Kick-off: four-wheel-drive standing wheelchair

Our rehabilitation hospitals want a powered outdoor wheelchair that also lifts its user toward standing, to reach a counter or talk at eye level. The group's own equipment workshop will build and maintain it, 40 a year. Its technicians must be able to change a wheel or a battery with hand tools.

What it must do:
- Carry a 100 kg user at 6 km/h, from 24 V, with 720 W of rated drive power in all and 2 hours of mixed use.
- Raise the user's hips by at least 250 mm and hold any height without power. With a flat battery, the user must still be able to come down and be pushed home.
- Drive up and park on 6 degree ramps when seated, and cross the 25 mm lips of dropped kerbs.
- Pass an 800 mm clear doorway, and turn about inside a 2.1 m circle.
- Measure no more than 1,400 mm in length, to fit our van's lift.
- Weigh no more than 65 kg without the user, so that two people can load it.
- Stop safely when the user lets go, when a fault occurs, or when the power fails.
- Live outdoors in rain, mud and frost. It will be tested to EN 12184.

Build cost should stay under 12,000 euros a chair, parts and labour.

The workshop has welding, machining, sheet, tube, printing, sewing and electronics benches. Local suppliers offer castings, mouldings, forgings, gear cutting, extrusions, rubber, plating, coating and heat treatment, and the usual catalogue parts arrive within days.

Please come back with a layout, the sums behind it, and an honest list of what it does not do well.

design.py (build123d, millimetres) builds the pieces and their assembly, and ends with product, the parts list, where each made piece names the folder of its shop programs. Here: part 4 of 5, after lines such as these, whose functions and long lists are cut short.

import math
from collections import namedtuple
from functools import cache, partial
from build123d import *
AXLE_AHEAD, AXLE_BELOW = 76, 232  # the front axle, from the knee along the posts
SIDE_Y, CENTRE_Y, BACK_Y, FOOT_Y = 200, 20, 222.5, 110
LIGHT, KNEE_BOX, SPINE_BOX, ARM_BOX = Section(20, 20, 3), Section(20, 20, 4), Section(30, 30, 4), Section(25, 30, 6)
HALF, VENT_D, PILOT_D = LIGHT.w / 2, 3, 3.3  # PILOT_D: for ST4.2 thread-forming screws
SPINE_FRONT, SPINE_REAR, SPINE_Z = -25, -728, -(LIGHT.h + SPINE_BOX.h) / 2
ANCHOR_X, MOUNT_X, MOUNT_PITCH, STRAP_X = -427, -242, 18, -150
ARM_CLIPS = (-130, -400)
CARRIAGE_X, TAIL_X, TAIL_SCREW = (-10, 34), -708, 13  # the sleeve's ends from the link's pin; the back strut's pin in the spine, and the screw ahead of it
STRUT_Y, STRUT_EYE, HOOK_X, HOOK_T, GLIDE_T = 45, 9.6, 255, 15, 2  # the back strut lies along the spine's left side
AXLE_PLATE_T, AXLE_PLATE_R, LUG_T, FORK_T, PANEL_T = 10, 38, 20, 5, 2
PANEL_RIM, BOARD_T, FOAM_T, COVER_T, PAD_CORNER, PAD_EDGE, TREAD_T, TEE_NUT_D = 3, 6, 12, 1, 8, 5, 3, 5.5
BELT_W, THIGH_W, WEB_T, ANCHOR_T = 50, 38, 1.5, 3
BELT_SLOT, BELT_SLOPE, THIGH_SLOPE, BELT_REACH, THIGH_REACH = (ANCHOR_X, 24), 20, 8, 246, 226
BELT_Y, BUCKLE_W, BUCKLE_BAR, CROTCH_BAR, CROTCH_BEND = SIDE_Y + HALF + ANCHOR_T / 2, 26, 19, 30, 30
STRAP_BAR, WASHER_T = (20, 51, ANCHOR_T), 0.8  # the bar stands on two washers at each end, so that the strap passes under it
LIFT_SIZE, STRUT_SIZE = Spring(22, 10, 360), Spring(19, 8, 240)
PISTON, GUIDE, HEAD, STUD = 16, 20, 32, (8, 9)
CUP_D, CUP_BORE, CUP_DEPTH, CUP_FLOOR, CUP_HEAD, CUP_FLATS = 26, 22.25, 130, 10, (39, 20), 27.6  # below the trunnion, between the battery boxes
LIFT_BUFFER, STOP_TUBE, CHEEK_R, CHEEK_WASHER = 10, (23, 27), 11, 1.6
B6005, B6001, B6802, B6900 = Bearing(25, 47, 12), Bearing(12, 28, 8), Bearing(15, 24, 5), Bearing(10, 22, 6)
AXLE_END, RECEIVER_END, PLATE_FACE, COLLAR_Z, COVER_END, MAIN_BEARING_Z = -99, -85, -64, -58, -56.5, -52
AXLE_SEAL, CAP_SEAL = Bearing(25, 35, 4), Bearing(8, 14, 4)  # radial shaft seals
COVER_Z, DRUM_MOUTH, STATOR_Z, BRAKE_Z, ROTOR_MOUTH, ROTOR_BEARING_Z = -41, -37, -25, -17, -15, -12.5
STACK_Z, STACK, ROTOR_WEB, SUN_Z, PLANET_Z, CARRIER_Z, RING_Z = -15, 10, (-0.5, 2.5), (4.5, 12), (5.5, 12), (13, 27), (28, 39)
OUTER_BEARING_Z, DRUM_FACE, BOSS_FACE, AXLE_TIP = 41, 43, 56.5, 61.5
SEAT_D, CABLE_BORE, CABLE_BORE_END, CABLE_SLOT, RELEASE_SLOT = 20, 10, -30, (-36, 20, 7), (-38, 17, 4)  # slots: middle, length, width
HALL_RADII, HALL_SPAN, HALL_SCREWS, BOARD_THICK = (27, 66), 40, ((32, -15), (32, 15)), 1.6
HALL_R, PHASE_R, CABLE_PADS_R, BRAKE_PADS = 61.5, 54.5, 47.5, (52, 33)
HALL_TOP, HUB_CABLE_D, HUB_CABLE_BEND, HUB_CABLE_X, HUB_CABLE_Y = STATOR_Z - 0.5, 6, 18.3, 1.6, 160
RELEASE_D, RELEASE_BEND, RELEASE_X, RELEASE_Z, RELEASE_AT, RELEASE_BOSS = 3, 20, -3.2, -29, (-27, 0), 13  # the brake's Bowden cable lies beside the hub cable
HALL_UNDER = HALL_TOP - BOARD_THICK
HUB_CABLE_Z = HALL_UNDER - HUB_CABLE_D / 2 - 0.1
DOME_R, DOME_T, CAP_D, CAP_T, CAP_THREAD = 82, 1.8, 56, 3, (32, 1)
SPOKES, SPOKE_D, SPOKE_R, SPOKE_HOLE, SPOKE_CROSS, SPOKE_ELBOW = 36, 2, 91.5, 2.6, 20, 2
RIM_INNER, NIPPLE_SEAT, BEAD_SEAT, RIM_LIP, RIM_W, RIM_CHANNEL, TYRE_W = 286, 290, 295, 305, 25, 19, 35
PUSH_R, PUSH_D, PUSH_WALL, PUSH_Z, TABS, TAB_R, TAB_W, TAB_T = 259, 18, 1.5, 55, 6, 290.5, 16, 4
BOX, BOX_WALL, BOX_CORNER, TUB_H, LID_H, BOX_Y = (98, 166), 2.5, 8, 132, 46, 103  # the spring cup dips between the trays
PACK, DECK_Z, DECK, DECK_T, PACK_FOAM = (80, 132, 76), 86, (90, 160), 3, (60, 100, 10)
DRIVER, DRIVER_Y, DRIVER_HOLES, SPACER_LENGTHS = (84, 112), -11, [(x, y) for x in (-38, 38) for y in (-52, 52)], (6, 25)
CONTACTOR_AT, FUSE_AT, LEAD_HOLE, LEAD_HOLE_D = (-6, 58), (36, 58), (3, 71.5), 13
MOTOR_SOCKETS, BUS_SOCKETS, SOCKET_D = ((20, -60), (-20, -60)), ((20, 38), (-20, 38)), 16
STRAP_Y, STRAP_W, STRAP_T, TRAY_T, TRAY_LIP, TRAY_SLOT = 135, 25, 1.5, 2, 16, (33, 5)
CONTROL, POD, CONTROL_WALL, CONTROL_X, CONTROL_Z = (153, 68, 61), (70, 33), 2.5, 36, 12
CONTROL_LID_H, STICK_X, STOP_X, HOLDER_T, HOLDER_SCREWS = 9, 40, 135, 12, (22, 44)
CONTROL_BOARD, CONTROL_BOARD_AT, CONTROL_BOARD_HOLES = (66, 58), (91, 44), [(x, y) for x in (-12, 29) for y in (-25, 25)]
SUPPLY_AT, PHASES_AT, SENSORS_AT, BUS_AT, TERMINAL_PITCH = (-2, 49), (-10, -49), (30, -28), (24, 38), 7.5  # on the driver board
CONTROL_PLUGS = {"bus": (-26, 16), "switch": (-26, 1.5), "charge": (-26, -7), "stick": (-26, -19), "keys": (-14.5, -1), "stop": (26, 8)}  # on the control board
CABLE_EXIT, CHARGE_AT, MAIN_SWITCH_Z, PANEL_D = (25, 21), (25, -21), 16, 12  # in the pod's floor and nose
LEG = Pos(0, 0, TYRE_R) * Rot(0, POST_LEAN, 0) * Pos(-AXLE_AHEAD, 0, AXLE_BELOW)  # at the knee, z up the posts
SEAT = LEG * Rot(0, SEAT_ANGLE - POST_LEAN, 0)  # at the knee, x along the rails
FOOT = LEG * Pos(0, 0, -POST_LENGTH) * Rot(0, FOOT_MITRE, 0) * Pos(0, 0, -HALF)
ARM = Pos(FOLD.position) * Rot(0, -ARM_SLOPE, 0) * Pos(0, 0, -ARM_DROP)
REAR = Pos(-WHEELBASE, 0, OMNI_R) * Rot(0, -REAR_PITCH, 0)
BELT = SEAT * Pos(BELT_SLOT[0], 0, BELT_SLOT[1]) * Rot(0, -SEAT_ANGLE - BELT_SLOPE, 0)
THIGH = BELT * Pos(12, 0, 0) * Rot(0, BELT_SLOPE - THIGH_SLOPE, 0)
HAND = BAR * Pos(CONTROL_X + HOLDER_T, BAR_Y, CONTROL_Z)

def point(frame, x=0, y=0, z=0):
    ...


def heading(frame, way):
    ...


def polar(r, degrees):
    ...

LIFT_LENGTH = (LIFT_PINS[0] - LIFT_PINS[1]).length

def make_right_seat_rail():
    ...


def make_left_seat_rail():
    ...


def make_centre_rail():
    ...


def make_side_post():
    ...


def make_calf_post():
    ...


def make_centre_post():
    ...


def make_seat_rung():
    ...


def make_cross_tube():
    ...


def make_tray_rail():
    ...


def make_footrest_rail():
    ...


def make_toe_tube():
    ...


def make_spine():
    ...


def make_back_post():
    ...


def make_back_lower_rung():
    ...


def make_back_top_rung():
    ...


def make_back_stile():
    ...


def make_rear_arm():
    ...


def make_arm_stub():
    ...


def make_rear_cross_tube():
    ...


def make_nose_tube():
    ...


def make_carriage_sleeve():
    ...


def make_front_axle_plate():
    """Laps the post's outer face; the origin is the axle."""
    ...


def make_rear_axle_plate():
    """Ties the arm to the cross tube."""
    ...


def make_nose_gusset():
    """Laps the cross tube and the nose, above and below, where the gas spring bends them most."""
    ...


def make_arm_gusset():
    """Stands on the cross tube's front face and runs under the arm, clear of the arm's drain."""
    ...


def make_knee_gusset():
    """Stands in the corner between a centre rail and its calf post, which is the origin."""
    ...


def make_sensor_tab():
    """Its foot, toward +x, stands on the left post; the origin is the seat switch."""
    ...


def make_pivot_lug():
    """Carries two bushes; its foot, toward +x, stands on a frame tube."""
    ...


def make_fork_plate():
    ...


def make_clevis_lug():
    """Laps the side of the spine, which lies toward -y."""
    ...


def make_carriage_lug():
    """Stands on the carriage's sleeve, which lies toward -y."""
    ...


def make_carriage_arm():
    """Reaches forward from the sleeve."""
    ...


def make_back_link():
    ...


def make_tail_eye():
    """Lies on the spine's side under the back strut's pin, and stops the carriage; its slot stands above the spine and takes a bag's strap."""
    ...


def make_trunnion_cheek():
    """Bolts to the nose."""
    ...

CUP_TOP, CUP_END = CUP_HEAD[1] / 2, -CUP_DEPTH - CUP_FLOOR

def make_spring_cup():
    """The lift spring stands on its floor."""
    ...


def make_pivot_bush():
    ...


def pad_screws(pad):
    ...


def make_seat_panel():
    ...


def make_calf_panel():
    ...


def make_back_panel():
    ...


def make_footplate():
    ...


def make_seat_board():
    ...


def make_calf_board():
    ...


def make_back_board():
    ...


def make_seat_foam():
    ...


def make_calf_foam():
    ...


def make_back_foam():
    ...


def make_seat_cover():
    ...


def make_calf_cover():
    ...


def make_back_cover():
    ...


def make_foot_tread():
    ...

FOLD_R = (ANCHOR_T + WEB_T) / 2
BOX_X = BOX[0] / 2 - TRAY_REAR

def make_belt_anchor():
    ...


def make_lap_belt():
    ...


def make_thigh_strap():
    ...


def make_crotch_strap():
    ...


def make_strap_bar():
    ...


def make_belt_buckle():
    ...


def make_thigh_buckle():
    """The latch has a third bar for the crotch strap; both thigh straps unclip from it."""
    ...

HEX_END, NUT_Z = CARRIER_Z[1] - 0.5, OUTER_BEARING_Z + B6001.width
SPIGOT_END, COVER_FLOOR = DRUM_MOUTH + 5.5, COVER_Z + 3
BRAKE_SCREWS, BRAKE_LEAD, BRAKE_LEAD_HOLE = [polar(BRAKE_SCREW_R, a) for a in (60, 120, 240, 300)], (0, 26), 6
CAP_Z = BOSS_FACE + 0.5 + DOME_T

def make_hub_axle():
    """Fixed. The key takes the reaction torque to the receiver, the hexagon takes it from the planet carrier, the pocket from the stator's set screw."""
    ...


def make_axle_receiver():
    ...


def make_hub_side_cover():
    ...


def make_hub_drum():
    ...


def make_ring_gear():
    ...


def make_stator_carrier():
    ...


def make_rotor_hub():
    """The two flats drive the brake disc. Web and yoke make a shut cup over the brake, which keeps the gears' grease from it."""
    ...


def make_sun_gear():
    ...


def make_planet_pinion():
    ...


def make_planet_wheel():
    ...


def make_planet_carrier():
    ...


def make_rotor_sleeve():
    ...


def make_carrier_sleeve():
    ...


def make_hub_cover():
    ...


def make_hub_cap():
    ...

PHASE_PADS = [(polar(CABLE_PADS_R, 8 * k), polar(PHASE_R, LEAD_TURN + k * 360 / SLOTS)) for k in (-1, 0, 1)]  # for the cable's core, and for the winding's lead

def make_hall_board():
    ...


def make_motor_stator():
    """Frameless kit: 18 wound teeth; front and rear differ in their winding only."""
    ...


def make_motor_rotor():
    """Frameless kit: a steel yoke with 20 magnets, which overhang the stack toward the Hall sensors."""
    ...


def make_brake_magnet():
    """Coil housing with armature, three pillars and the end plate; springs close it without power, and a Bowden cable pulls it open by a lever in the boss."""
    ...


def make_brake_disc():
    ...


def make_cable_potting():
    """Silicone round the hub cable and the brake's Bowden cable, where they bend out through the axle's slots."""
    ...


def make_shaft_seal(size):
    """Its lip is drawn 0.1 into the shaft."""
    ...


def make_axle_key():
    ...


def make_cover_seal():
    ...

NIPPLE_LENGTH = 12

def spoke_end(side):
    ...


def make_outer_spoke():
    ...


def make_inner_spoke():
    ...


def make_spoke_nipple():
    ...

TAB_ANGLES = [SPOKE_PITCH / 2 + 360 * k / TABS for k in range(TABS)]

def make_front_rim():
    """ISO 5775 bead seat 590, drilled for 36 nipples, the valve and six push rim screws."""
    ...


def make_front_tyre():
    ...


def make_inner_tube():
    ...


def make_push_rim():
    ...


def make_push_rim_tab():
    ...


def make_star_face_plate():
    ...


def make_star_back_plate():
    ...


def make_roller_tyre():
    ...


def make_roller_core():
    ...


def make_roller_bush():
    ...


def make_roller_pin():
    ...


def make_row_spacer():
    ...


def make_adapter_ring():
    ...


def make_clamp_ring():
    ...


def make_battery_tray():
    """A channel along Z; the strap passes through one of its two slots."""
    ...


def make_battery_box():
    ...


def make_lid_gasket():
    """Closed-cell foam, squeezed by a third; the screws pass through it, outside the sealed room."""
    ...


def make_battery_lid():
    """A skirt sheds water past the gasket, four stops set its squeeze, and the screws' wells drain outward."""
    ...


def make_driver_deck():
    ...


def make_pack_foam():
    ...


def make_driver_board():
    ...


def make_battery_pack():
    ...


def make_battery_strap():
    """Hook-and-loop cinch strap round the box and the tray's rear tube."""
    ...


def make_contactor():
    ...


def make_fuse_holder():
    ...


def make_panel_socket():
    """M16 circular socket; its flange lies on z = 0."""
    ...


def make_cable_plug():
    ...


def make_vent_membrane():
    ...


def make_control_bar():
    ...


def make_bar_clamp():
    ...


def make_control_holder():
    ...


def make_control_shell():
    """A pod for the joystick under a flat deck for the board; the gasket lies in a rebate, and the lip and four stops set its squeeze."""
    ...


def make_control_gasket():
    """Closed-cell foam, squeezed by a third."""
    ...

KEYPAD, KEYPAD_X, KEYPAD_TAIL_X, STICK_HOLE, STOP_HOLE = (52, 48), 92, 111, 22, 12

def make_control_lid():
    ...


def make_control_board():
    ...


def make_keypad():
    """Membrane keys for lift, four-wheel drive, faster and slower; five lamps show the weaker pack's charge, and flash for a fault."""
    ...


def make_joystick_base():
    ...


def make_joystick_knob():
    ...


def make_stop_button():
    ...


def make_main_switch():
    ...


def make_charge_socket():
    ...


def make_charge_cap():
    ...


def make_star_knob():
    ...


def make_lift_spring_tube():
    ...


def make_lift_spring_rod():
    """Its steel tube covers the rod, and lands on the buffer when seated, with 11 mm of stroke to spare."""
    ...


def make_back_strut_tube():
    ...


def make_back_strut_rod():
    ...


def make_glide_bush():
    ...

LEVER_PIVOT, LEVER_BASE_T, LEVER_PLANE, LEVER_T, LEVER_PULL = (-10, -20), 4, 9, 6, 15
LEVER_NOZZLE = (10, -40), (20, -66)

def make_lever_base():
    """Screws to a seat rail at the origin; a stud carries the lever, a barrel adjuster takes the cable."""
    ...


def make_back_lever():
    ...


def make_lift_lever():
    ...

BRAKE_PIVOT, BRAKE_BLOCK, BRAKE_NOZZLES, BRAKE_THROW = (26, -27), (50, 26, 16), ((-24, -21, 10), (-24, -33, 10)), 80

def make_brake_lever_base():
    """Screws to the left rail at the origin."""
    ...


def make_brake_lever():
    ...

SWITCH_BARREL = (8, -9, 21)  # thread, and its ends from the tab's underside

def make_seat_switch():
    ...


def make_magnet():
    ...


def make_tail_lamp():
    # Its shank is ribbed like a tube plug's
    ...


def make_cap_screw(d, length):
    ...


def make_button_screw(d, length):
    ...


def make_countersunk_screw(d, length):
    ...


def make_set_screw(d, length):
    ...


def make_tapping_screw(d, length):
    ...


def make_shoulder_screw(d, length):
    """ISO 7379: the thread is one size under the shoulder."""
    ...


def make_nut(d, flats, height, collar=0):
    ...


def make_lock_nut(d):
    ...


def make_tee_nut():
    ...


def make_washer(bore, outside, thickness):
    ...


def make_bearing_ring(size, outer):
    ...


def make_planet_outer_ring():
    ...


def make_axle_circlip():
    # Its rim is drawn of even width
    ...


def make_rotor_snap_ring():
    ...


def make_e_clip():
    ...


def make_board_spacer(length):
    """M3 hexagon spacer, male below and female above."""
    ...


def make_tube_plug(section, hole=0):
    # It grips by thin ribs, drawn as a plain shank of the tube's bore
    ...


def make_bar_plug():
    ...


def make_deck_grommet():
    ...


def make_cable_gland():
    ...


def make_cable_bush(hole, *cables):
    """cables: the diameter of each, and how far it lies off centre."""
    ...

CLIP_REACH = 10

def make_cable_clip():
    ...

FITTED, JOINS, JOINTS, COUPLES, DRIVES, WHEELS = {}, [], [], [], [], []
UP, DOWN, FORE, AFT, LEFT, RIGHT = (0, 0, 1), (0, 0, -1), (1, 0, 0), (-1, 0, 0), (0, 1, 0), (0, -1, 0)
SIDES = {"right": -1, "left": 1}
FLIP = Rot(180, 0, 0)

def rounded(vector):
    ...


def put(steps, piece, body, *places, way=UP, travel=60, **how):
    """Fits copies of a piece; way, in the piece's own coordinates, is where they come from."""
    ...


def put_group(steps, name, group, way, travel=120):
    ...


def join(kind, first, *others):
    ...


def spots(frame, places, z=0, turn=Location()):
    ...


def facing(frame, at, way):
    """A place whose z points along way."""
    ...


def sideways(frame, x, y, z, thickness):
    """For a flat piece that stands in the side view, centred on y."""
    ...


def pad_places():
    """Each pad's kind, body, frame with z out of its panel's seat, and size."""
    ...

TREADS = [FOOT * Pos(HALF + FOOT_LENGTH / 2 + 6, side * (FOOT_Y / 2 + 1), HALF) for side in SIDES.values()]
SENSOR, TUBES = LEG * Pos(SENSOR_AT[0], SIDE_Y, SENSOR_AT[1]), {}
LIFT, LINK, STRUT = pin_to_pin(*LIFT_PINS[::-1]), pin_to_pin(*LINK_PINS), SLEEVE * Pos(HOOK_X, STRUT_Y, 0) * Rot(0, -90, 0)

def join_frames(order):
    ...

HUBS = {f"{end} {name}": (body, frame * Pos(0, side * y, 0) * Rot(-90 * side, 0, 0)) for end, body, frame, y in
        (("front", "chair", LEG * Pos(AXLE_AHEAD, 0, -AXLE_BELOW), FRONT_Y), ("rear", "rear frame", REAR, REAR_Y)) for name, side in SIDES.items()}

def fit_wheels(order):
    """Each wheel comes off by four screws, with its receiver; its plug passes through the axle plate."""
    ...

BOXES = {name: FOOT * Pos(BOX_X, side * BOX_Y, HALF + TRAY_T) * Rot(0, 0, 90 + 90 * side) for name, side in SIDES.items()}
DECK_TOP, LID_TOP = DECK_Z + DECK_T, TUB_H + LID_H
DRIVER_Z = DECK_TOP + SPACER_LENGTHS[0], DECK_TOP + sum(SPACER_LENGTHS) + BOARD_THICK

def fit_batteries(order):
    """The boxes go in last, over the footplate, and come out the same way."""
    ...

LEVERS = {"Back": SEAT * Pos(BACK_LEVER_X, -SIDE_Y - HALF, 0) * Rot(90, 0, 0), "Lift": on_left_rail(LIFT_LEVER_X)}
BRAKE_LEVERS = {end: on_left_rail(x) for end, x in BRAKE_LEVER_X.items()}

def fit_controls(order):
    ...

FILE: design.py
def fit_upholstery(order):
    for k, (kind, body, at, pad) in enumerate(pad_places()):
        steps, seat = [], at * Pos(0, 0, PANEL_T)
        board = put(steps, f"{kind} board", body, seat)
        join("press", board, *put(steps, "Tee nut", body, *spots(seat, pad_screws(pad), BOARD_T), travel=15))
        join("glue", board, put(steps, f"{kind} foam", body, seat * Pos(0, 0, BOARD_T)), put(steps, f"{kind} cover", body, seat))
        put_group(order, f"pad {k + 1}", steps, heading(at, UP), 30)
        put(order, "Button screw M4x8 with thread lock", body, *spots(at, pad_screws(pad), 0, FLIP), travel=15)
    for k, at in enumerate(TREADS):
        join("glue", f"Footplate-{k + 1}", put(order, "Foot tread", "chair", at * Pos(0, 0, PANEL_T)))
    # The belts are sewn round anchors and bar beforehand, and drawn as worn
    put(order, "Thigh buckle", "chair", THIGH * Pos(THIGH_REACH - FOLD_R, 0, 0), way=FORE)
    put(order, "Belt buckle", "chair", BELT * Pos(BELT_REACH - FOLD_R, 0, 0), way=FORE)
    for side in SIDES.values():
        put(order, "Belt anchor", "chair", sideways(BELT, 0, side * BELT_Y, 0, ANCHOR_T), way=(0, 0, -side))
        put(order, "Button screw M6x35", "chair", facing(SEAT, (ANCHOR_X, side * (SIDE_Y + HALF + ANCHOR_T), 0), (0, side, 0)))
        put(order, "Lock nut M6", "chair", facing(SEAT, (ANCHOR_X, side * (SIDE_Y - HALF), 0), (0, -side, 0)), travel=15)
        join("sew", *[put(order, piece, "chair", at * Rot(90 - 90 * side, 0, 0), in_place="threaded") for piece, at in (("Lap belt", BELT), ("Thigh strap", THIGH))])
    feet, bar = [(STRAP_X, -CENTRE_Y), (STRAP_X, CENTRE_Y)], HALF + 2 * WASHER_T
    for z in (HALF, HALF + WASHER_T):
        put(order, "Bar washer", "chair", *spots(SEAT, feet, z))
    put(order, "Strap bar", "chair", SEAT * Pos(STRAP_X, 0, bar))
    put(order, "Tapping screw 4.2x13", "chair", *spots(SEAT, feet, bar + STRAP_BAR[2]))
    put(order, "Crotch strap", "chair", SEAT * Rot(90, 0, 0), in_place="threaded")


def plan():
    order = []
    for stage in (join_frames, fit_controls, fit_upholstery, fit_wheels, fit_batteries):
        stage(order)
    return order


def copies(piece, shape):
    return [at * shape for _, at in FITTED[piece]]


def bodies():
    found = {"rear frame": []}
    for piece, fitted in FITTED.items():
        for k, (body, _) in enumerate(fitted):
            found.setdefault(body, []).append(f"{piece}-{k + 1}")
    return found


# ================================================================ cables
def cable(d, finish, *corners, bend=None):
    """Runs through corners (body, point), which are rounded."""
    points, through = [p for _, p in corners], []
    ways = [(b - a).normalized() for a, b in zip(points, points[1:])]
    room = [(b - a).length / (1 if k in (0, len(ways) - 1) else 2) - 0.2 for k, (a, b) in enumerate(zip(points, points[1:]))]
    for k, (body, p) in enumerate(corners[1:-1]):
        leg = min((bend or 4 * d) * math.tan(math.radians(ways[k].get_angle(ways[k + 1])) / 2), room[k], room[k + 1])
        through += [(body, p - ways[k] * leg, ways[k]), (body, p + ways[k + 1] * leg, ways[k + 1])] if leg > 0.5 else [(body, p, ways[k])]
    through = [(*corners[0], ways[0]), *through, (*corners[-1], ways[-1])]
    return {"d": d, "finish": finish, "through": [[body, rounded(p), rounded(way)] for body, p, way in through]}


def on(body, frame, *points):
    return [(body, point(frame, *p)) for p in points]


BLACK, RED = "black rubber", "#b02820 rubber"
PLUG_TOP, SOCKET_FOOT = HALF + TRAY_T + LID_TOP + 36, LID_TOP - 15


def from_plug(ahead, y, rise=30):
    """Up out of the front (1) or rear (-1) plug of a pair on a battery lid."""
    x = BOX_X + ahead * MOTOR_SOCKETS[0][0]
    return on("chair", FOOT, (x, y, PLUG_TOP), (x, y, PLUG_TOP + rise))


def hub_cables(name):
    """From the battery lid through the hollow axle to the Hall board, and on to the windings and the brake."""
    body, hub = HUBS[name]
    side = SIDES[name.split()[1]]
    y_plug, y, along_arm = side * (BOX_Y - MOTOR_SOCKETS[0][1]), side * HUB_CABLE_Y, side * (SIDE_Y - ARM_BOX.w / 2 - 4.5)
    if body == "chair":
        way = from_plug(1, y_plug) + on(body, LEG, (-5, y, -185), (25, y, -AXLE_BELOW), (AXLE_AHEAD + HUB_CABLE_X, y, -AXLE_BELOW))
    else:
        way = from_plug(-1, y_plug, 24) + on("chair", LEG, (-62, side * 112, -165)) + on(body, ARM, (-8, side * 118, -6), (-14, side * 166, -CLIP_REACH))
        way += on(body, ARM, (-95, along_arm, -CLIP_REACH), (ARM_CLIPS[1] - 18, along_arm, -CLIP_REACH)) + on(body, REAR, (66, y, 52), (HUB_CABLE_X, y, 48), (HUB_CABLE_X, y, 0))
    yield cable(HUB_CABLE_D, BLACK, *way, *on(body, hub, (HUB_CABLE_X, 0, HUB_CABLE_Z), (CABLE_PADS_R, 0, HUB_CABLE_Z)), bend=HUB_CABLE_BEND)
    for _, at in PHASE_PADS:
        yield cable(2, RED, *on(body, hub, (*at, HALL_TOP), (*at, STACK_Z - 3)))
    low = COVER_FLOOR + 3
    yield cable(2.4, BLACK, *on(body, hub, (*polar(*BRAKE_PADS), HALL_UNDER), (*polar(*BRAKE_PADS), low), (*BRAKE_LEAD, low), (*BRAKE_LEAD, BRAKE_Z)), bend=7.5)


def release_cable(name):
    """From a brake lever, under the seat and beside the hub cable through the axle, to the brake's armature"""
    (body, hub), (end, hand) = HUBS[name], name.split()
    side = SIDES[hand]
    x, y, z = BRAKE_NOZZLES[side < 0]
    way = on("chair", BRAKE_LEVERS[end], (x, y, z), (x - RELEASE_BEND - 2, y, z))
    x, _, z = point(SEAT.inverse() * Pos(way[-1][1]))
    lane, y = side * (150 if body == "chair" else 140), side * 165
    way += on("chair", SEAT, *[(x, 60, z), (x, 0, z - 19), (x, -60, z)] * (side < 0), (x, lane, z))
    if body == "chair":
        way += on(body, LEG, (-16, y, -70), (-16, y, -190), (25, y, -AXLE_BELOW), (AXLE_AHEAD + RELEASE_X, y, -AXLE_BELOW))
    else:
        along_arm = side * (SIDE_Y - ARM_BOX.w / 2 - 12)
        way += on("chair", SEAT, (-95, lane, -45)) + on("chair", LEG, (-30, lane, -70)) + on(body, ARM, (-22, y, 4), (-95, along_arm, -4), (ARM_CLIPS[1] - 18, along_arm, -4))
        way += on(body, REAR, (66, y, 62), (RELEASE_X, y, 56), (RELEASE_X, y, 0))
    return cable(RELEASE_D, BLACK, *way, *on(body, hub, (RELEASE_X, 0, RELEASE_Z), (*RELEASE_AT, RELEASE_Z)), bend=RELEASE_BEND)


def box_wiring(box):
    def lead(d, finish, *points):
        return cable(d, finish, *on("chair", box, *points), bend=3.2 * d)

    def arch(d, finish, a, b, z):
        return lead(d, finish, a, (*a[:2], z), (*b[:2], z), b)

    pack, y = BOX_WALL + PACK[2], CONTACTOR_AT[1]
    fuse_in, small_fuse, fuse_out = ((FUSE_AT[0] - 17 + x, y, DECK_TOP + 32) for x in (8, 0, -8))
    contact_in, contact_out, coil_in, coil_out = ((CONTACTOR_AT[0] - 17 + x, y + dy, DECK_TOP + 34) for x, dy in ((8, 0), (-8, 0), (0, 4.5), (0, -4.5)))
    lower, upper = (z + BOARD_THICK for z in DRIVER_Z)
    mouth = DRIVER_Y + SUPPLY_AT[1] + 4
    plus, minus = (SUPPLY_AT[0] + k * TERMINAL_PITCH / 2 for k in (-1, 1))
    red, black = ((LEAD_HOLE[0] + dx, LEAD_HOLE[1] + dy) for dx, dy in ((2.6, 0.5), (-1.4, 2.2)))
    rim = PACK[1] / 2 - 0.5
    yield lead(3.2, RED, (red[0], rim, pack), (*red, pack + 9), (*red, 137), (*fuse_in[:2], 137), fuse_in)
    yield arch(3.2, RED, fuse_out, contact_in, 135)
    yield lead(2.8, BLACK, (black[0] - 4, rim, pack), (*black, pack + 8), (*black, upper + 4), (minus, mouth, upper + 4))
    yield lead(2.8, BLACK, (minus, rim, pack), (minus, rim + 9.5, lower + 4), (minus, mouth, lower + 4))
    for z, top, back in ((upper, 150, y + 6), (lower, 154, y + 11)):
        yield lead(2.8, RED, contact_out, (*contact_out[:2], top), (plus, back, top), (plus, back, z + 4), (plus, mouth, z + 4))
    yield arch(1.5, RED, small_fuse, (*BUS_SOCKETS[0], SOCKET_FOOT), 150)
    yield arch(1.5, RED, coil_in, (*BUS_SOCKETS[1], SOCKET_FOOT), 153)
    yield arch(1.5, BLACK, coil_out, (*BUS_SOCKETS[1], SOCKET_FOOT), 145)
    yield arch(3, BLACK, *((*at, SOCKET_FOOT) for at in BUS_SOCKETS), SOCKET_FOOT - 11)
    bus, sensors = ((x, y + DRIVER_Y) for x, y in (BUS_AT, SENSORS_AT))
    edge, end = DRIVER_Y + DRIVER[1] / 2 + 4, DRIVER_Y - DRIVER[1] / 2 - 7
    yield arch(3, BLACK, (*bus, upper + 7), (*BUS_SOCKETS[1], SOCKET_FOOT), 146)
    yield lead(3, BLACK, (*bus, lower + 7), (*bus, lower + 19), (bus[0], edge, lower + 19), (bus[0], edge, 138), (*BUS_SOCKETS[0], 154), (*BUS_SOCKETS[0], SOCKET_FOOT))
    yield lead(3, BLACK, (*sensors, upper + 7), (*sensors, 146), (*MOTOR_SOCKETS[1], 146), (*MOTOR_SOCKETS[1], SOCKET_FOOT))
    yield lead(3, BLACK, (*sensors, lower + 7), (*sensors, lower + 19), (sensors[0], end, lower + 19), (sensors[0], end, 136), (*MOTOR_SOCKETS[0], 154), (*MOTOR_SOCKETS[0], SOCKET_FOOT))
    for z, (x, y), back in ((lower, MOTOR_SOCKETS[0], end - 2), (upper, MOTOR_SOCKETS[1], end + 1)):
        for k in (-1, 0, 1):
            pole = PHASES_AT[0] + k * TERMINAL_PITCH
            yield lead(2.6, RED, (pole, DRIVER_Y + PHASES_AT[1] - 4, z + 4), (pole, back, z + 4), (pole, back, z + 21), (x + 3 * k, y, 156), (x + 3 * k, y, SOCKET_FOOT))


def control_cables():
    def plug(name, reach=0, z=3):
        return CONTROL_BOARD_AT[0] + CONTROL_PLUGS[name][0] + reach, CONTROL_PLUGS[name][1], CONTROL_BOARD_AT[1] + BOARD_THICK + z

    def pod_lead(d, name, *points):
        return cable(d, BLACK, *on("chair", HAND, plug(name, -5), *points), bend=3.2 * d)

    (x, y), level, y_plug, coil_r = CABLE_EXIT, plug("bus")[2], BOX_Y - BUS_SOCKETS[0][1], 17
    coil = [(x + coil_r + dx, y + coil_r + dy, -40 - 1.7 * k) for k, (dx, dy) in enumerate(polar(coil_r * math.sqrt(2), 90 * k - 135) for k in range(14))]
    yield cable(5.5, BLACK, *on("chair", HAND, plug("bus", -5), (x, y, level), *coil), *on("chair", SEAT, (-88, -170, -62), (-60, -y_plug, -62)),
                *from_plug(1, -y_plug, 70)[::-1], bend=coil_r)
    yield cable(5.5, BLACK, *from_plug(-1, -y_plug, 24), *from_plug(-1, y_plug, 24)[::-1], bend=coil_r)
    yield pod_lead(3, "stick", (STICK_X, -20, level), (STICK_X, -20, 20), (STICK_X, 0, 20), (STICK_X, 0, CONTROL[2] - 30))
    yield pod_lead(2, "switch", (53.5, plug("switch")[1], level), (53.5, plug("switch")[1], MAIN_SWITCH_Z + 4.8))
    yield pod_lead(2, "charge", (53, plug("charge")[1], level), (53, -12, 26), (*CHARGE_AT, 26), (*CHARGE_AT, 14))
    (x, y, z), loop = plug("keys", -2.5, 1), 70  # the keypad's tail is long enough to lay the lid aside
    yield cable(0.4, "white plastic", *on("chair", HAND, (KEYPAD_TAIL_X, y, CONTROL[2]), (KEYPAD_TAIL_X, y, 55), (loop, y, 55), (loop, y, z), (x, y, z)), bend=3)
    yield cable(2, BLACK, *on("chair", HAND, plug("stop", 5), (STOP_X - 4, 3, level)))


def loom():
    """Tail lamp, seat switch and the brake levers' switches share the last plug of the bus."""
    y, under = BOX_Y - BUS_SOCKETS[0][1], SPINE_Z - 6.3
    front, rear = (BRAKE_LEVERS[end] for end in ("front", "rear"))
    yield cable(3.5, BLACK, *on("chair", SEAT, (SPINE_REAR + 14, 0, under), (TAIL_X + 30, 0, under), (TAIL_X + 70, 0, SPINE_Z), (SPINE_FRONT + 16, 0, SPINE_Z)),
                *on("chair", LEG, (-22, 0, -70)), *from_plug(1, y - 2.5, 50)[::-1], bend=11)
    yield cable(2.5, BLACK, *on("chair", SENSOR, (0, 0, SWITCH_BARREL[2]), (0, 0, 36), (30, -80, 36)), *from_plug(1, y + 0.5, 80)[::-1])
    yield cable(2.5, BLACK, *on("chair", front, (0, -40, 8), (0, -55, 8), (0, -55, -60)), *from_plug(1, y + 3, 100)[::-1])
    yield cable(2.5, BLACK, *on("chair", rear, (0, -40, 8), (0, -52, 8)), *on("chair", front, (10, -52, 8), (10, -40, 8)))


def bowden_cables():
    (x0, y0), (x1, y1) = LEVER_NOZZLE
    nozzle = (x1, y1, LEVER_PLANE + 1), (2.3 * x1 - 1.3 * x0, 2.3 * y1 - 1.3 * y0, LEVER_PLANE + 1)
    head = TAIL_X + 20
    yield cable(5, "#d8d8d8 plastic", *on("chair", LEVERS["Back"], *nozzle),
                *on("chair", SEAT, (-300, -150, -85), (-450, -30, -62), (-490, 72, -58), (-590, 72, 22), (head, STRUT_Y, 32), (head, STRUT_Y, SPINE_Z + 7)), bend=40)
    yield cable(5, BLACK, *on("chair", LEVERS["Lift"], *nozzle), *on("lift spring rod", LIFT, (0, 120, LIFT_LENGTH - 70), (0, 60, LIFT_LENGTH - 20), (0, 8, LIFT_LENGTH - 20)), bend=35)
    yield from map(release_cable, HUBS)


def harness():
    return [*(c for name in HUBS for c in hub_cables(name)), *(c for box in BOXES.values() for c in box_wiring(box)), *control_cables(), *loom(), *bowden_cables()]


# ================================================================ the product
ALUMINIUM, SHEET_ALUMINIUM, STAINLESS, ACETAL, GEAR_STEEL = "aluminium 6061-T6", "aluminium 5052-H32", "stainless steel 304", "acetal (POM)", "alloy steel 42CrMo4"
WHITE, GREY, BLUE_CLOTH, WEBBING = "white paint", "#989da0 plastic", "#1e6fb8 fabric", "#45b0aa fabric"
FRONT_MOTOR = "frameless brushless motor 24 V 180 W, 1.4 N m at 1230 rpm, 3.2 N m peak, for Hall sensor encoder"
REAR_MOTOR = "frameless brushless motor 24 V 180 W, 1 N m at 1700 rpm, 2.3 N m peak, for Hall sensor encoder"  # a faster winding for the smaller wheel
# The front pair slows the laden chair at 0.18 g, and raised it tips at 0.26 g; all four hold it on 10 degrees
BRAKE = "spring-applied brake 24 V 7 W, 2 N m, with Bowden hand release"
# Charged to 8.5 N for each kg of the user. 100 kg sinks from any posture; it rises on 24 N m at each front hub and a grip of 0.3, or on 50 N m if it lies on the reclined back
LIFT_SPRING = "lockable gas spring 10/22, rigid in compression, 608 long, stroke 190, 850 N rising to 1700 N, with Bowden release head and stop tube"
BACK_STRUT = "lockable gas spring 8/19, rigid in compression, 400 long, stroke 120, 150 N, with Bowden release head"
BRAKE_LEVER = "over-centre Bowden lever for two cables, with sealed microswitch"
BACK_LEVER, LIFT_LEVER = "Bowden release lever with return spring, finger blade", "Bowden release lever with return spring, hand grip"
JOYSTICK = "Hall-effect thumb joystick 3.3 V, self-centring, two opposed outputs for each axis, IP67"


def made(folder, material, finish, **more):
    return {"folder": folder, "material": material, "finish": finish, **more}


def thread(male, d, pitch, start, end, at=(0, 0)):
    return {"male": male, "d": d, "pitch": pitch, "from": [*at, start], "to": [*at, end]}


def held(*features):
    """Tolerances of a piece whose seats, pilots and shoulders are held closer than the rest."""
    return {"general": "ISO 2768-mK", "features": list(features)}


def seat(d, z, size, at=(0, 0), **more):
    return {"at": rounded((at[0] + d / 2, at[1], z)), "size": size, "ra": 0.8, **more}


def shoulder(r, z):
    return {"at": rounded((r, 0, z)), "place": 0.05}


def spoke_thread(side):
    return {"male": True, "d": SPOKE_D, "pitch": 0.45, "from": rounded(point(spoke_end(side), z=1)), "to": rounded(point(spoke_end(side), z=1 - NIPPLE_LENGTH))}


AXLE_THREADS = [thread(True, 16, 1.5, AXLE_END, RECEIVER_END - 2.5), thread(True, 10, 1, NUT_Z + 7, NUT_Z + 1)]
DRUM_THREADS = [thread(False, *CAP_THREAD, BOSS_FACE, NUT_Z + 2)]
CAP_THREADS = [thread(True, *CAP_THREAD, NUT_Z + 2.5, CAP_Z - 1.5)]

if __name__ == "__main__":
    order = plan()
    assembly = Compound(children=[
        *copies("Right seat rail", make_right_seat_rail()),  # Right seat rail
        *copies("Left seat rail", make_left_seat_rail()),  # Left seat rail
        *copies("Centre rail", make_centre_rail()),  # Centre rail
        *copies("Side post", make_side_post()),  # Side post
        *copies("Calf post", make_calf_post()),  # Calf post
        *copies("Centre post", make_centre_post()),  # Centre post
        *copies("Seat rung", make_seat_rung()),  # Seat rung
        *copies("Cross tube", make_cross_tube()),  # Cross tube
        *copies("Tray rail", make_tray_rail()),  # Tray rail
        *copies("Footrest rail", make_footrest_rail()),  # Footrest rail
        *copies("Toe tube", make_toe_tube()),  # Toe tube
        *copies("Spine", make_spine()),  # Spine
        *copies("Back post", make_back_post()),  # Back post
        *copies("Back lower rung", make_back_lower_rung()),  # Back lower rung
        *copies("Back top rung", make_back_top_rung()),  # Back top rung
        *copies("Back stile", make_back_stile()),  # Back stile
        *copies("Rear arm", make_rear_arm()),  # Rear arm
        *copies("Arm stub", make_arm_stub()),  # Arm stub
        *copies("Rear cross tube", make_rear_cross_tube()),  # Rear cross tube
        *copies("Nose tube", make_nose_tube()),  # Nose tube
        *copies("Front axle plate", make_front_axle_plate()),  # Front axle plate
        *copies("Rear axle plate", make_rear_axle_plate()),  # Rear axle plate
        *copies("Nose gusset", make_nose_gusset()),  # Nose gusset
        *copies("Arm gusset", make_arm_gusset()),  # Arm gusset
        *copies("Pivot lug", make_pivot_lug()),  # Pivot lug
        *copies("Fork plate", make_fork_plate()),  # Fork plate
        *copies("Clevis lug", make_clevis_lug()),  # Clevis lug
        *copies("Knee gusset", make_knee_gusset()),  # Knee gusset
        *copies("Sensor tab", make_sensor_tab()),  # Sensor tab
        *copies("Carriage sleeve", make_carriage_sleeve()),  # Carriage sleeve
        *copies("Carriage lug", make_carriage_lug()),  # Carriage lug
        *copies("Carriage arm", make_carriage_arm()),  # Carriage arm
        *copies("Tail eye", make_tail_eye()),  # Tail eye
        *copies("Back link", make_back_link()),  # Back link
        *copies("Trunnion cheek", make_trunnion_cheek()),  # Trunnion cheek
        *copies("Spring cup", make_spring_cup()),  # Spring cup
        *copies("Seat panel", make_seat_panel()),  # Seat panel
        *copies("Calf panel", make_calf_panel()),  # Calf panel
        *copies("Back panel", make_back_panel()),  # Back panel
        *copies("Footplate", make_footplate()),  # Footplate
        *copies("Battery tray", make_battery_tray()),  # Battery tray
        *copies("Pivot bush", make_pivot_bush()),  # Pivot bush
        *copies("Seat board", make_seat_board()),  # Seat board
        *copies("Calf board", make_calf_board()),  # Calf board
        *copies("Back board", make_back_board()),  # Back board
        *copies("Seat foam", make_seat_foam()),  # Seat foam
        *copies("Calf foam", make_calf_foam()),  # Calf foam
        *copies("Back foam", make_back_foam()),  # Back foam
        *copies("Pack foam", make_pack_foam()),  # Pack foam
        *copies("Lid gasket", make_lid_gasket()),  # Lid gasket
        *copies("Control gasket", make_control_gasket()),  # Control gasket
        *copies("Seat cover", make_seat_cover()),  # Seat cover
        *copies("Calf cover", make_calf_cover()),  # Calf cover
        *copies("Back cover", make_back_cover()),  # Back cover
        *copies("Foot tread", make_foot_tread()),  # Foot tread
        *copies("Belt anchor", make_belt_anchor()),  # Belt anchor
        *copies("Strap bar", make_strap_bar()),  # Strap bar
        *copies("Roller pin", make_roller_pin()),  # Roller pin
        *copies("Lap belt", make_lap_belt()),  # Lap belt
        *copies("Thigh strap", make_thigh_strap()),  # Thigh strap
        *copies("Crotch strap", make_crotch_strap()),  # Crotch strap
        *copies("Hub axle", make_hub_axle()),  # Hub axle
        *copies("Axle receiver", make_axle_receiver()),  # Axle receiver
        *copies("Hub side cover", make_hub_side_cover()),  # Hub side cover
        *copies("Stator carrier", make_stator_carrier()),  # Stator carrier
        *copies("Rotor hub", make_rotor_hub()),  # Rotor hub
        *copies("Row spacer", make_row_spacer()),  # Row spacer
        *copies("Hub drum", make_hub_drum()),  # Hub drum
        *copies("Hub cap", make_hub_cap()),  # Hub cap
        *copies("Ring gear", make_ring_gear()),  # Ring gear
        *copies("Sun gear", make_sun_gear()),  # Sun gear
        *copies("Planet pinion", make_planet_pinion()),  # Planet pinion
        *copies("Planet wheel", make_planet_wheel()),  # Planet wheel
        *copies("Planet carrier", make_planet_carrier()),  # Planet carrier
        *copies("Rotor sleeve", make_rotor_sleeve()),  # Rotor sleeve
        *copies("Carrier sleeve", make_carrier_sleeve()),  # Carrier sleeve
        *copies("Hub cover", make_hub_cover()),  # Hub cover
        *copies("Hall sensor board", make_hall_board()),  # Hall sensor board
        *copies("Motor driver board", make_driver_board()),  # Motor driver board
        *copies("Control board", make_control_board()),  # Control board
        *copies("Push rim", make_push_rim()),  # Push rim
        *copies("Push rim tab", make_push_rim_tab()),  # Push rim tab
        *copies("Adapter ring", make_adapter_ring()),  # Adapter ring
        *copies("Driver deck", make_driver_deck()),  # Driver deck
        *copies("Clamp ring", make_clamp_ring()),  # Clamp ring
        *copies("Star face plate", make_star_face_plate()),  # Star face plate
        *copies("Star back plate", make_star_back_plate()),  # Star back plate
        *copies("Roller tyre", make_roller_tyre()),  # Roller tyre
        *copies("Roller core", make_roller_core()),  # Roller core
        *copies("Roller bush", make_roller_bush()),  # Roller bush
        *copies("Battery box", make_battery_box()),  # Battery box
        *copies("Control shell", make_control_shell()),  # Control shell
        *copies("Control lid", make_control_lid()),  # Control lid
        *copies("Battery lid", make_battery_lid()),  # Battery lid
        *copies("Control bar", make_control_bar()),  # Control bar
        *copies("Bar clamp", make_bar_clamp()),  # Bar clamp
        *copies("Control holder", make_control_holder()),  # Control holder
        *copies("Front motor stator", make_motor_stator()),  # Front motor stator
        *copies("Front motor rotor", make_motor_rotor()),  # Front motor rotor
        *copies("Rear motor stator", make_motor_stator()),  # Rear motor stator
        *copies("Rear motor rotor", make_motor_rotor()),  # Rear motor rotor
        *copies("Brake magnet", make_brake_magnet()),  # Brake magnet
        *copies("Brake disc", make_brake_disc()),  # Brake disc
        *copies("Main bearing inner ring", make_bearing_ring(B6005, False)),  # Main bearing inner ring
        *copies("Main bearing outer ring", make_bearing_ring(B6005, True)),  # Main bearing outer ring
        *copies("Outer bearing inner ring", make_bearing_ring(B6001, False)),  # Outer bearing inner ring
        *copies("Outer bearing outer ring", make_bearing_ring(B6001, True)),  # Outer bearing outer ring
        *copies("Rotor bearing inner ring", make_bearing_ring(B6802, False)),  # Rotor bearing inner ring
        *copies("Rotor bearing outer ring", make_bearing_ring(B6802, True)),  # Rotor bearing outer ring
        *copies("Planet bearing inner ring", make_bearing_ring(B6900, False)),  # Planet bearing inner ring
        *copies("Planet bearing outer ring", make_planet_outer_ring()),  # Planet bearing outer ring
        *copies("Axle circlip", make_axle_circlip()),  # Axle circlip
        *copies("Rotor snap ring", make_rotor_snap_ring()),  # Rotor snap ring
        *copies("Planet clip", make_e_clip()),  # Planet clip
        *copies("Cover seal", make_cover_seal()),  # Cover seal
        *copies("Axle seal", make_shaft_seal(AXLE_SEAL)),  # Axle seal
        *copies("Cap seal", make_shaft_seal(CAP_SEAL)),  # Cap seal
        *copies("Axle key", make_axle_key()),  # Axle key
        *copies("Axle nut", make_nut(16, 24, 8)),  # Axle nut
        *copies("Axle end nut", make_nut(10, 16, 5)),  # Axle end nut
        *copies("Axle washer", make_washer(17, 30, 3)),  # Axle washer
        *copies("Board washer", make_washer(3.2, 7, 0.5)),  # Board washer
        *copies("Front rim", make_front_rim()),  # Front rim
        *copies("Front tyre", make_front_tyre()),  # Front tyre
        *copies("Inner tube", make_inner_tube()),  # Inner tube
        *copies("Outer spoke", make_outer_spoke()),  # Outer spoke
        *copies("Inner spoke", make_inner_spoke()),  # Inner spoke
        *copies("Spoke nipple", make_spoke_nipple()),  # Spoke nipple
        *copies("Lift spring tube", make_lift_spring_tube()),  # Lift spring tube
        *copies("Lift spring rod", make_lift_spring_rod()),  # Lift spring rod
        *copies("Back strut tube", make_back_strut_tube()),  # Back strut tube
        *copies("Back strut rod", make_back_strut_rod()),  # Back strut rod
        *copies("Back lever base", make_lever_base()),  # Back lever base
        *copies("Back lever", make_back_lever()),  # Back lever
        *copies("Lift lever base", make_lever_base()),  # Lift lever base
        *copies("Lift lever", make_lift_lever()),  # Lift lever
        *copies("Brake lever base", make_brake_lever_base()),  # Brake lever base
        *copies("Brake lever", make_brake_lever()),  # Brake lever
        *copies("Seat switch", make_seat_switch()),  # Seat switch
        *copies("Seat switch nut", make_nut(8, 13, 4)),  # Seat switch nut
        *copies("Seat magnet", make_magnet()),  # Seat magnet
        *copies("Lift buffer", make_washer(LIFT_SIZE.d + 0.2, STOP_TUBE[1], LIFT_BUFFER)),  # Lift buffer
        *copies("Cheek washer", make_washer(8.4, 16, CHEEK_WASHER)),  # Cheek washer
        *copies("Strut spacer", make_washer(8.4, 14, 20)),  # Strut spacer
        *copies("Glide bush", make_glide_bush()),  # Glide bush
        *copies("Tail lamp", make_tail_lamp()),  # Tail lamp
        *copies("Belt buckle", make_belt_buckle()),  # Belt buckle
        *copies("Thigh buckle", make_thigh_buckle()),  # Thigh buckle
        *copies("Battery pack", make_battery_pack()),  # Battery pack
        *copies("Battery strap", make_battery_strap()),  # Battery strap
        *copies("Contactor", make_contactor()),  # Contactor
        *copies("Fuse holder", make_fuse_holder()),  # Fuse holder
        *copies("Motor socket", make_panel_socket()),  # Motor socket
        *copies("Motor plug", make_cable_plug()),  # Motor plug
        *copies("Bus socket", make_panel_socket()),  # Bus socket
        *copies("Bus plug", make_cable_plug()),  # Bus plug
        *copies("Socket nut", make_nut(16, 19, 3)),  # Socket nut
        *copies("Charge socket nut", make_nut(12, 14, 2.5)),  # Charge socket nut
        *copies("Joystick nut", make_nut(22, 26, 3)),  # Joystick nut
        *copies("Stop button nut", make_nut(12, 14, 2.5)),  # Stop button nut
        *copies("Gland nut", make_nut(12, 15, 3)),  # Gland nut
        *copies("Main switch", make_main_switch()),  # Main switch
        *copies("Charge socket", make_charge_socket()),  # Charge socket
        *copies("Charge cap", make_charge_cap()),  # Charge cap
        *copies("Main switch nut", make_nut(12, 14, 2.5)),  # Main switch nut

        *copies("Vent membrane", make_vent_membrane()),  # Vent membrane
        *copies("Keypad", make_keypad()),  # Keypad
        *copies("Joystick base", make_joystick_base()),  # Joystick base
        *copies("Joystick knob", make_joystick_knob()),  # Joystick knob
        *copies("Stop button", make_stop_button()),  # Stop button
        *copies("Star knob", make_star_knob()),  # Star knob
        *copies("Deck grommet", make_deck_grommet()),  # Deck grommet
        *copies("Tee nut", make_tee_nut()),  # Tee nut
        *copies("Axle cable bush", make_cable_bush(CABLE_BORE, (HUB_CABLE_D, HUB_CABLE_X), (RELEASE_D, RELEASE_X))),  # Axle cable bush
        *copies("Brake lead bush", make_cable_bush(BRAKE_LEAD_HOLE, (2.5, 0))),  # Brake lead bush
        *copies("Cable potting", make_cable_potting()),  # Cable potting
        *copies("Cable gland", make_cable_gland()),  # Cable gland
        *copies("Bar washer", make_washer(4.3, 9, WASHER_T)),  # Bar washer
        *copies("Cable clip", make_cable_clip()),  # Cable clip
        *copies("Frame plug", make_tube_plug(LIGHT)),  # Frame plug
        *copies("Rail plug", make_tube_plug(KNEE_BOX)),  # Rail plug
        *copies("Spine plug", make_tube_plug(SPINE_BOX, 5)),  # Spine plug
        *copies("Arm plug", make_tube_plug(ARM_BOX)),  # Arm plug
        *copies("Bar plug", make_bar_plug()),  # Bar plug
        *copies("Board spacer 6", make_board_spacer(6)),  # Board spacer 6
        *copies("Board spacer 25", make_board_spacer(25)),  # Board spacer 25
        *copies("Tapping screw 4.2x9.5", make_tapping_screw(4.2, 9.5)),  # Tapping screw 4.2x9.5
        *copies("Shoulder screw 10x35", make_shoulder_screw(10, 35)),  # Shoulder screw 10x35
        *copies("Lock nut M8", make_lock_nut(8)),  # Lock nut M8
        *copies("Shoulder screw 10x45", make_shoulder_screw(10, 45)),  # Shoulder screw 10x45
        *copies("Shoulder screw 8x40", make_shoulder_screw(8, 40)),  # Shoulder screw 8x40
        *copies("Shoulder screw 8x30", make_shoulder_screw(8, 30)),  # Shoulder screw 8x30
        *copies("Lock nut M6", make_lock_nut(6)),  # Lock nut M6
        *copies("Shoulder screw 8x60", make_shoulder_screw(8, 60)),  # Shoulder screw 8x60
        *copies("Shoulder screw 8x65", make_shoulder_screw(8, 65)),  # Shoulder screw 8x65
        *copies("Button screw M5x30", make_button_screw(5, 30)),  # Button screw M5x30
        *copies("Tapping screw 2.9x9.5", make_tapping_screw(2.9, 9.5)),  # Tapping screw 2.9x9.5
        *copies("Tapping screw 2.9x13", make_tapping_screw(2.9, 13)),  # Tapping screw 2.9x13
        *copies("Tapping screw 4.2x25", make_tapping_screw(4.2, 25)),  # Tapping screw 4.2x25
        *copies("Cap screw M6x25", make_cap_screw(6, 25)),  # Cap screw M6x25
        *copies("Tapping screw 4.2x13", make_tapping_screw(4.2, 13)),  # Tapping screw 4.2x13
        *copies("Button screw M4x8 with thread lock", make_button_screw(4, 8)),  # Button screw M4x8 with thread lock
        *copies("Button screw M6x35", make_button_screw(6, 35)),  # Button screw M6x35
        *copies("Cap screw M3x12", make_cap_screw(3, 12)),  # Cap screw M3x12
        *copies("Button screw M3x6", make_button_screw(3, 6)),  # Button screw M3x6
        *copies("Set screw M4x8", make_set_screw(4, 8)),  # Set screw M4x8
        *copies("Countersunk screw M4x12", make_countersunk_screw(4, 12)),  # Countersunk screw M4x12
        *copies("Button screw M5x12", make_button_screw(5, 12)),  # Button screw M5x12
        *copies("Cap screw M6x16", make_cap_screw(6, 16)),  # Cap screw M6x16
        *copies("Tapping screw 4.2x19", make_tapping_screw(4.2, 19)),  # Tapping screw 4.2x19
        *copies("Cap screw M5x12", make_cap_screw(5, 12)),  # Cap screw M5x12
        *copies("Cap screw M3x16", make_cap_screw(3, 16)),  # Cap screw M3x16
        *copies("Cap screw M8x50", make_cap_screw(8, 50)),  # Cap screw M8x50
    ])

    product = {
        "name": "Laddroller four-wheel-drive standing wheelchair",
        "yearly": 40,
        "pieces": {
            "Right seat rail": made("right_seat_rail", ALUMINIUM, WHITE),
            "Left seat rail": made("left_seat_rail", ALUMINIUM, WHITE),
            "Centre rail": made("centre_rail", ALUMINIUM, WHITE),
            "Side post": made("side_post", ALUMINIUM, WHITE),
            "Calf post": made("calf_post", ALUMINIUM, WHITE),
            "Centre post": made("centre_post", ALUMINIUM, WHITE),
            "Seat rung": made("seat_rung", ALUMINIUM, WHITE),
            "Cross tube": made("cross_tube", ALUMINIUM, WHITE),
            "Tray rail": made("tray_rail", ALUMINIUM, WHITE),
            "Footrest rail": made("footrest_rail", ALUMINIUM, WHITE),
            "Toe tube": made("toe_tube", ALUMINIUM, WHITE),
            "Spine": made("spine", ALUMINIUM, WHITE),
            "Back post": made("back_post", ALUMINIUM, WHITE),
            "Back lower rung": made("back_lower_rung", ALUMINIUM, WHITE),
            "Back top rung": made("back_top_rung", ALUMINIUM, WHITE),
            "Back stile": made("back_stile", ALUMINIUM, WHITE),
            "Rear arm": made("rear_arm", ALUMINIUM, WHITE),
            "Arm stub": made("arm_stub", ALUMINIUM, WHITE),
            "Rear cross tube": made("rear_cross_tube", ALUMINIUM, WHITE),
            "Nose tube": made("nose_tube", ALUMINIUM, WHITE),
            "Front axle plate": made("front_axle_plate", ALUMINIUM, WHITE),
            "Rear axle plate": made("rear_axle_plate", ALUMINIUM, WHITE),
            "Nose gusset": made("nose_gusset", ALUMINIUM, WHITE),
            "Arm gusset": made("arm_gusset", ALUMINIUM, WHITE),
            "Pivot lug": made("pivot_lug", ALUMINIUM, WHITE),
            "Fork plate": made("fork_plate", ALUMINIUM, WHITE),
            "Clevis lug": made("clevis_lug", ALUMINIUM, WHITE),
            "Knee gusset": made("knee_gusset", ALUMINIUM, WHITE),
            "Sensor tab": made("sensor_tab", ALUMINIUM, WHITE),
            "Carriage sleeve": made("carriage_sleeve", ALUMINIUM, WHITE),
            "Carriage lug": made("carriage_lug", ALUMINIUM, WHITE),
            "Carriage arm": made("carriage_arm", ALUMINIUM, WHITE),
            "Tail eye": made("tail_eye", ALUMINIUM, WHITE),
            "Back link": made("back_link", ALUMINIUM, "black paint"),
            "Trunnion cheek": made("trunnion_cheek", "structural steel S355", "zinc steel"),
            "Spring cup": made("spring_cup", "steel C45", "zinc steel", threads=[thread(False, STUD[0], 1.25, CUP_END, -CUP_DEPTH)]),
            "Seat panel": made("seat_panel", ALUMINIUM, WHITE),
            "Calf panel": made("calf_panel", ALUMINIUM, WHITE),
            "Back panel": made("back_panel", ALUMINIUM, WHITE),
            "Footplate": made("footplate", ALUMINIUM, WHITE),
            "Battery tray": made("battery_tray", SHEET_ALUMINIUM, WHITE),
            "Pivot bush": made("pivot_bush", "phosphor bronze", "bronze"),
            "Seat board": made("seat_board", "plywood", "plywood"),
            "Calf board": made("calf_board", "plywood", "plywood"),
            "Back board": made("back_board", "plywood", "plywood"),
            "Seat foam": made("seat_foam", "foam", "dark grey foam"),
            "Calf foam": made("calf_foam", "foam", "dark grey foam"),
            "Back foam": made("back_foam", "foam", "dark grey foam"),
            "Pack foam": made("pack_foam", "foam", "dark grey foam"),
            "Lid gasket": made("lid_gasket", "foam", "black foam"),
            "Control gasket": made("control_gasket", "foam", "black foam"),
            "Seat cover": made("seat_cover", "fabric", BLUE_CLOTH),
            "Calf cover": made("calf_cover", "fabric", BLUE_CLOTH),
            "Back cover": made("back_cover", "fabric", BLUE_CLOTH),
            "Foot tread": made("foot_tread", "rubber EPDM", "#3f8fc8 rubber"),
            "Belt anchor": made("belt_anchor", STAINLESS, "stainless steel"),
            "Strap bar": made("strap_bar", STAINLESS, "stainless steel"),
            "Roller pin": made("roller_pin", STAINLESS, "stainless steel"),
            "Lap belt": made("lap_belt", "fabric", WEBBING),
            "Thigh strap": made("thigh_strap", "fabric", WEBBING),
            "Crotch strap": made("crotch_strap", "fabric", WEBBING),
            "Hub axle": made("hub_axle", GEAR_STEEL, "zinc steel", threads=AXLE_THREADS),
            "Axle receiver": made("axle_receiver", "steel C45", "zinc steel"),
            "Hub side cover": made("hub_side_cover", ALUMINIUM, "aluminium"),
            "Stator carrier": made("stator_carrier", ALUMINIUM, "aluminium"),
            "Rotor hub": made("rotor_hub", ALUMINIUM, "aluminium"),
            "Row spacer": made("row_spacer", ALUMINIUM, "aluminium"),
            "Hub drum": made("hub_drum", ALUMINIUM, "aluminium", threads=DRUM_THREADS),
            "Hub cap": made("hub_cap", ALUMINIUM, "#b9bcbe paint", threads=CAP_THREADS),
            "Ring gear": made("ring_gear", GEAR_STEEL, "steel"),
            "Sun gear": made("sun_gear", GEAR_STEEL, "steel"),
            "Planet pinion": made("planet_pinion", GEAR_STEEL, "steel"),
            "Planet wheel": made("planet_wheel", ACETAL, "white plastic"),
            "Planet carrier": made("planet_carrier", "aluminium 7075-T6", "aluminium"),
            "Rotor sleeve": made("rotor_sleeve", "stainless steel 303", "stainless steel"),
            "Carrier sleeve": made("carrier_sleeve", "stainless steel 303", "stainless steel"),
            "Hub cover": made("hub_cover", "ASA", GREY),
            "Hall sensor board": made("hall_sensor_board", "FR4", "green plastic"),
            "Motor driver board": made("motor_driver_board", "FR4", "green plastic"),
            "Control board": made("control_board", "FR4", "green plastic"),
            "Push rim": made("push_rim", "aluminium 6063-T6", "aluminium"),
            "Push rim tab": made("push_rim_tab", SHEET_ALUMINIUM, "aluminium"),
            "Adapter ring": made("adapter_ring", SHEET_ALUMINIUM, "aluminium"),
            "Driver deck": made("driver_deck", SHEET_ALUMINIUM, "aluminium"),
            "Clamp ring": made("clamp_ring", SHEET_ALUMINIUM, "#dcdcde paint"),
            "Star face plate": made("star_face_plate", ACETAL, "white plastic"),
            "Star back plate": made("star_back_plate", ACETAL, "white plastic"),
            "Roller tyre": made("roller_tyre", "rubber EPDM", "#3c3c3c rubber"),
            "Roller core": made("roller_core", ALUMINIUM, "aluminium"),
            "Roller bush": made("roller_bush", ACETAL, "black plastic"),
            "Battery box": made("battery_box", "ASA", GREY),
            "Control shell": made("control_shell", "ASA", GREY),
            "Control lid": made("control_lid", "ASA", GREY),
            "Battery lid": made("battery_lid", "ASA", "#4c5f96 plastic"),
            "Control bar": made("control_bar", "mild steel S235", "dark grey paint"),
            "Bar clamp": made("bar_clamp", ALUMINIUM, "black paint"),
            "Control holder": made("control_holder", ALUMINIUM, "black paint"),
            "Front motor stator": {"bought": FRONT_MOTOR, "finish": "copper", "material": "steel", "grams": 420},
            "Front motor rotor": {"bought": FRONT_MOTOR, "finish": "blackened steel", "material": "steel", "grams": 330},
            "Rear motor stator": {"bought": REAR_MOTOR, "finish": "copper", "material": "steel", "grams": 420},
            "Rear motor rotor": {"bought": REAR_MOTOR, "finish": "blackened steel", "material": "steel", "grams": 330},
            "Brake magnet": {"bought": BRAKE, "finish": "zinc steel", "material": "steel", "grams": 270, "threads": [thread(False, 3, 0.5, BRAKE_Z, BRAKE_Z + 8, at) for at in BRAKE_SCREWS]},
            "Brake disc": {"bought": BRAKE, "finish": "brown plastic", "material": "bakelite", "grams": 12},
            "Main bearing inner ring": {"bought": "ball bearing 6005-2RS", "finish": "steel", "material": "bearing steel 100Cr6", "grams": 30},
            "Main bearing outer ring": {"bought": "ball bearing 6005-2RS", "finish": "steel", "material": "bearing steel 100Cr6", "grams": 50},
            "Outer bearing inner ring": {"bought": "ball bearing 6001-2RS", "finish": "steel", "material": "bearing steel 100Cr6", "grams": 8},
            "Outer bearing outer ring": {"bought": "ball bearing 6001-2RS", "finish": "steel", "material": "bearing steel 100Cr6", "grams": 14},
            "Rotor bearing inner ring": {"bought": "ball bearing 6802-2RS", "finish": "steel", "material": "bearing steel 100Cr6", "grams": 3},
            "Rotor bearing outer ring": {"bought": "ball bearing 6802-2RS", "finish": "steel", "material": "bearing steel 100Cr6", "grams": 4},
            "Planet bearing inner ring": {"bought": "flanged ball bearing F6900-2RS C3", "finish": "steel", "material": "bearing steel 100Cr6", "grams": 4},
            "Planet bearing outer ring": {"bought": "flanged ball bearing F6900-2RS C3", "finish": "steel", "material": "bearing steel 100Cr6", "grams": 7.3},
            "Axle circlip": {"bought": "circlip DIN 471 25 x 1.2", "finish": "blackened steel", "material": "spring steel", "grams": 1.9, "flexible": True},
            "Rotor snap ring": {"bought": "snap ring SB 24 x 1, for a bore", "finish": "blackened steel", "material": "spring steel", "grams": 0.9, "flexible": True},
            "Planet clip": {"bought": "DIN6799 5"},
            "Cover seal": {"bought": "ORING 159x2"},
            "Axle seal": {"bought": "radial shaft seal 25 x 35 x 4, NBR", "finish": "black rubber", "material": "rubber NBR", "grams": 3},
            "Cap seal": {"bought": "radial shaft seal 8 x 14 x 4, NBR", "finish": "black rubber", "material": "rubber NBR", "grams": 0.6},
            "Axle key": {"bought": "parallel key DIN 6885 A 6 x 6 x 18", "finish": "steel", "material": "steel C45", "grams": 5},
            "Axle nut": {"bought": "ISO4035 M16x1.5"},
            "Axle end nut": {"bought": "ISO4035 M10x1"},
            "Axle washer": {"bought": "ISO7089 M16"},
            "Board washer": {"bought": "NYLON M3"},
            "Front rim": {"bought": "wheelchair rim 590 x 19, 36 holes", "finish": "aluminium", "material": "aluminium 6063-T6", "grams": 600, "threads": [thread(False, 5, 0.8, RIM_W / 2, RIM_W / 2 - 10, polar(TAB_R, a)) for a in TAB_ANGLES]},
            "Front tyre": {"bought": "tyre 35-590", "finish": "#2e2e30 rubber", "material": "rubber", "grams": 620},
            "Inner tube": {"bought": "inner tube 35-590 with Schrader valve", "finish": "black rubber", "material": "rubber", "grams": 150},
            "Outer spoke": {"bought": "stainless spoke 2 x 207, elbow for the flange's outer face", "finish": "stainless steel", "material": "stainless steel 304", "grams": 5.4, "flexible": True, "threads": [spoke_thread(1)]},
            "Inner spoke": {"bought": "stainless spoke 2 x 207, elbow for the flange's inner face", "finish": "stainless steel", "material": "stainless steel 304", "grams": 5.4, "flexible": True, "threads": [spoke_thread(-1)]},
            "Spoke nipple": {"bought": "spoke nipple 2 x 12", "finish": "nickel", "material": "brass", "grams": 1, "threads": [thread(False, SPOKE_D, 0.45, 2 - NIPPLE_LENGTH, 2)]},
            "Lift spring tube": {"bought": LIFT_SPRING, "finish": "black paint", "material": "steel", "grams": 400, "threads": [thread(True, STUD[0], 1.25, 0, -STUD[1])]},
            "Lift spring rod": {"bought": LIFT_SPRING, "finish": "blackened steel", "material": "steel", "grams": 520},
            "Back strut tube": {"bought": BACK_STRUT, "finish": "black paint", "material": "steel", "grams": 210, "threads": [thread(True, STUD[0], 1.25, 0, -STUD[1])]},
            "Back strut rod": {"bought": BACK_STRUT, "finish": "blackened steel", "material": "steel", "grams": 110},
            "Back lever base": {"bought": BACK_LEVER, "finish": "aluminium", "material": "aluminium", "grams": 35},
            "Back lever": {"bought": BACK_LEVER, "finish": "aluminium", "material": "aluminium", "grams": 15},
            "Lift lever base": {"bought": LIFT_LEVER, "finish": "aluminium", "material": "aluminium", "grams": 35},
            "Lift lever": {"bought": LIFT_LEVER, "finish": "black plastic", "material": "aluminium", "grams": 70},
            "Brake lever base": {"bought": BRAKE_LEVER, "finish": "black plastic", "material": "PA6-GF30", "grams": 45},
            "Brake lever": {"bought": BRAKE_LEVER, "finish": "aluminium", "material": "aluminium", "grams": 15},
            "Seat switch": {"bought": "reed switch M8 x 1, 30 long, normally open, 24 V, IP67", "finish": "nickel", "material": "brass", "grams": 10, "threads": [thread(True, SWITCH_BARREL[0], 1, *SWITCH_BARREL[1:])]},
            "Seat switch nut": {"bought": "ISO4035 M8x1"},
            "Seat magnet": {"bought": "MAGNET 10x3"},
            "Lift buffer": {"bought": "polyurethane buffer ring 22 x 27 x 10, 90 Shore A", "finish": "black rubber", "material": "TPU", "grams": 2.3},
            "Cheek washer": {"bought": "ISO7089 M8"},
            "Strut spacer": {"bought": "spacer sleeve 8.4 x 14 x 20", "finish": "stainless steel", "material": "stainless steel 304", "grams": 15},
            "Glide bush": {"bought": "telescope glide bush, square tube 40 x 4 on 30", "finish": "black plastic", "material": "acetal (POM)", "grams": 4},
            "Tail lamp": {"bought": "LED tail lamp 24 V 0.5 W", "finish": "#d02838 plastic", "material": "PC", "grams": 20},
            "Belt buckle": {"bought": "belt buckle with adjusters, for 50 mm webbing", "finish": "chrome", "material": "steel", "grams": 80},
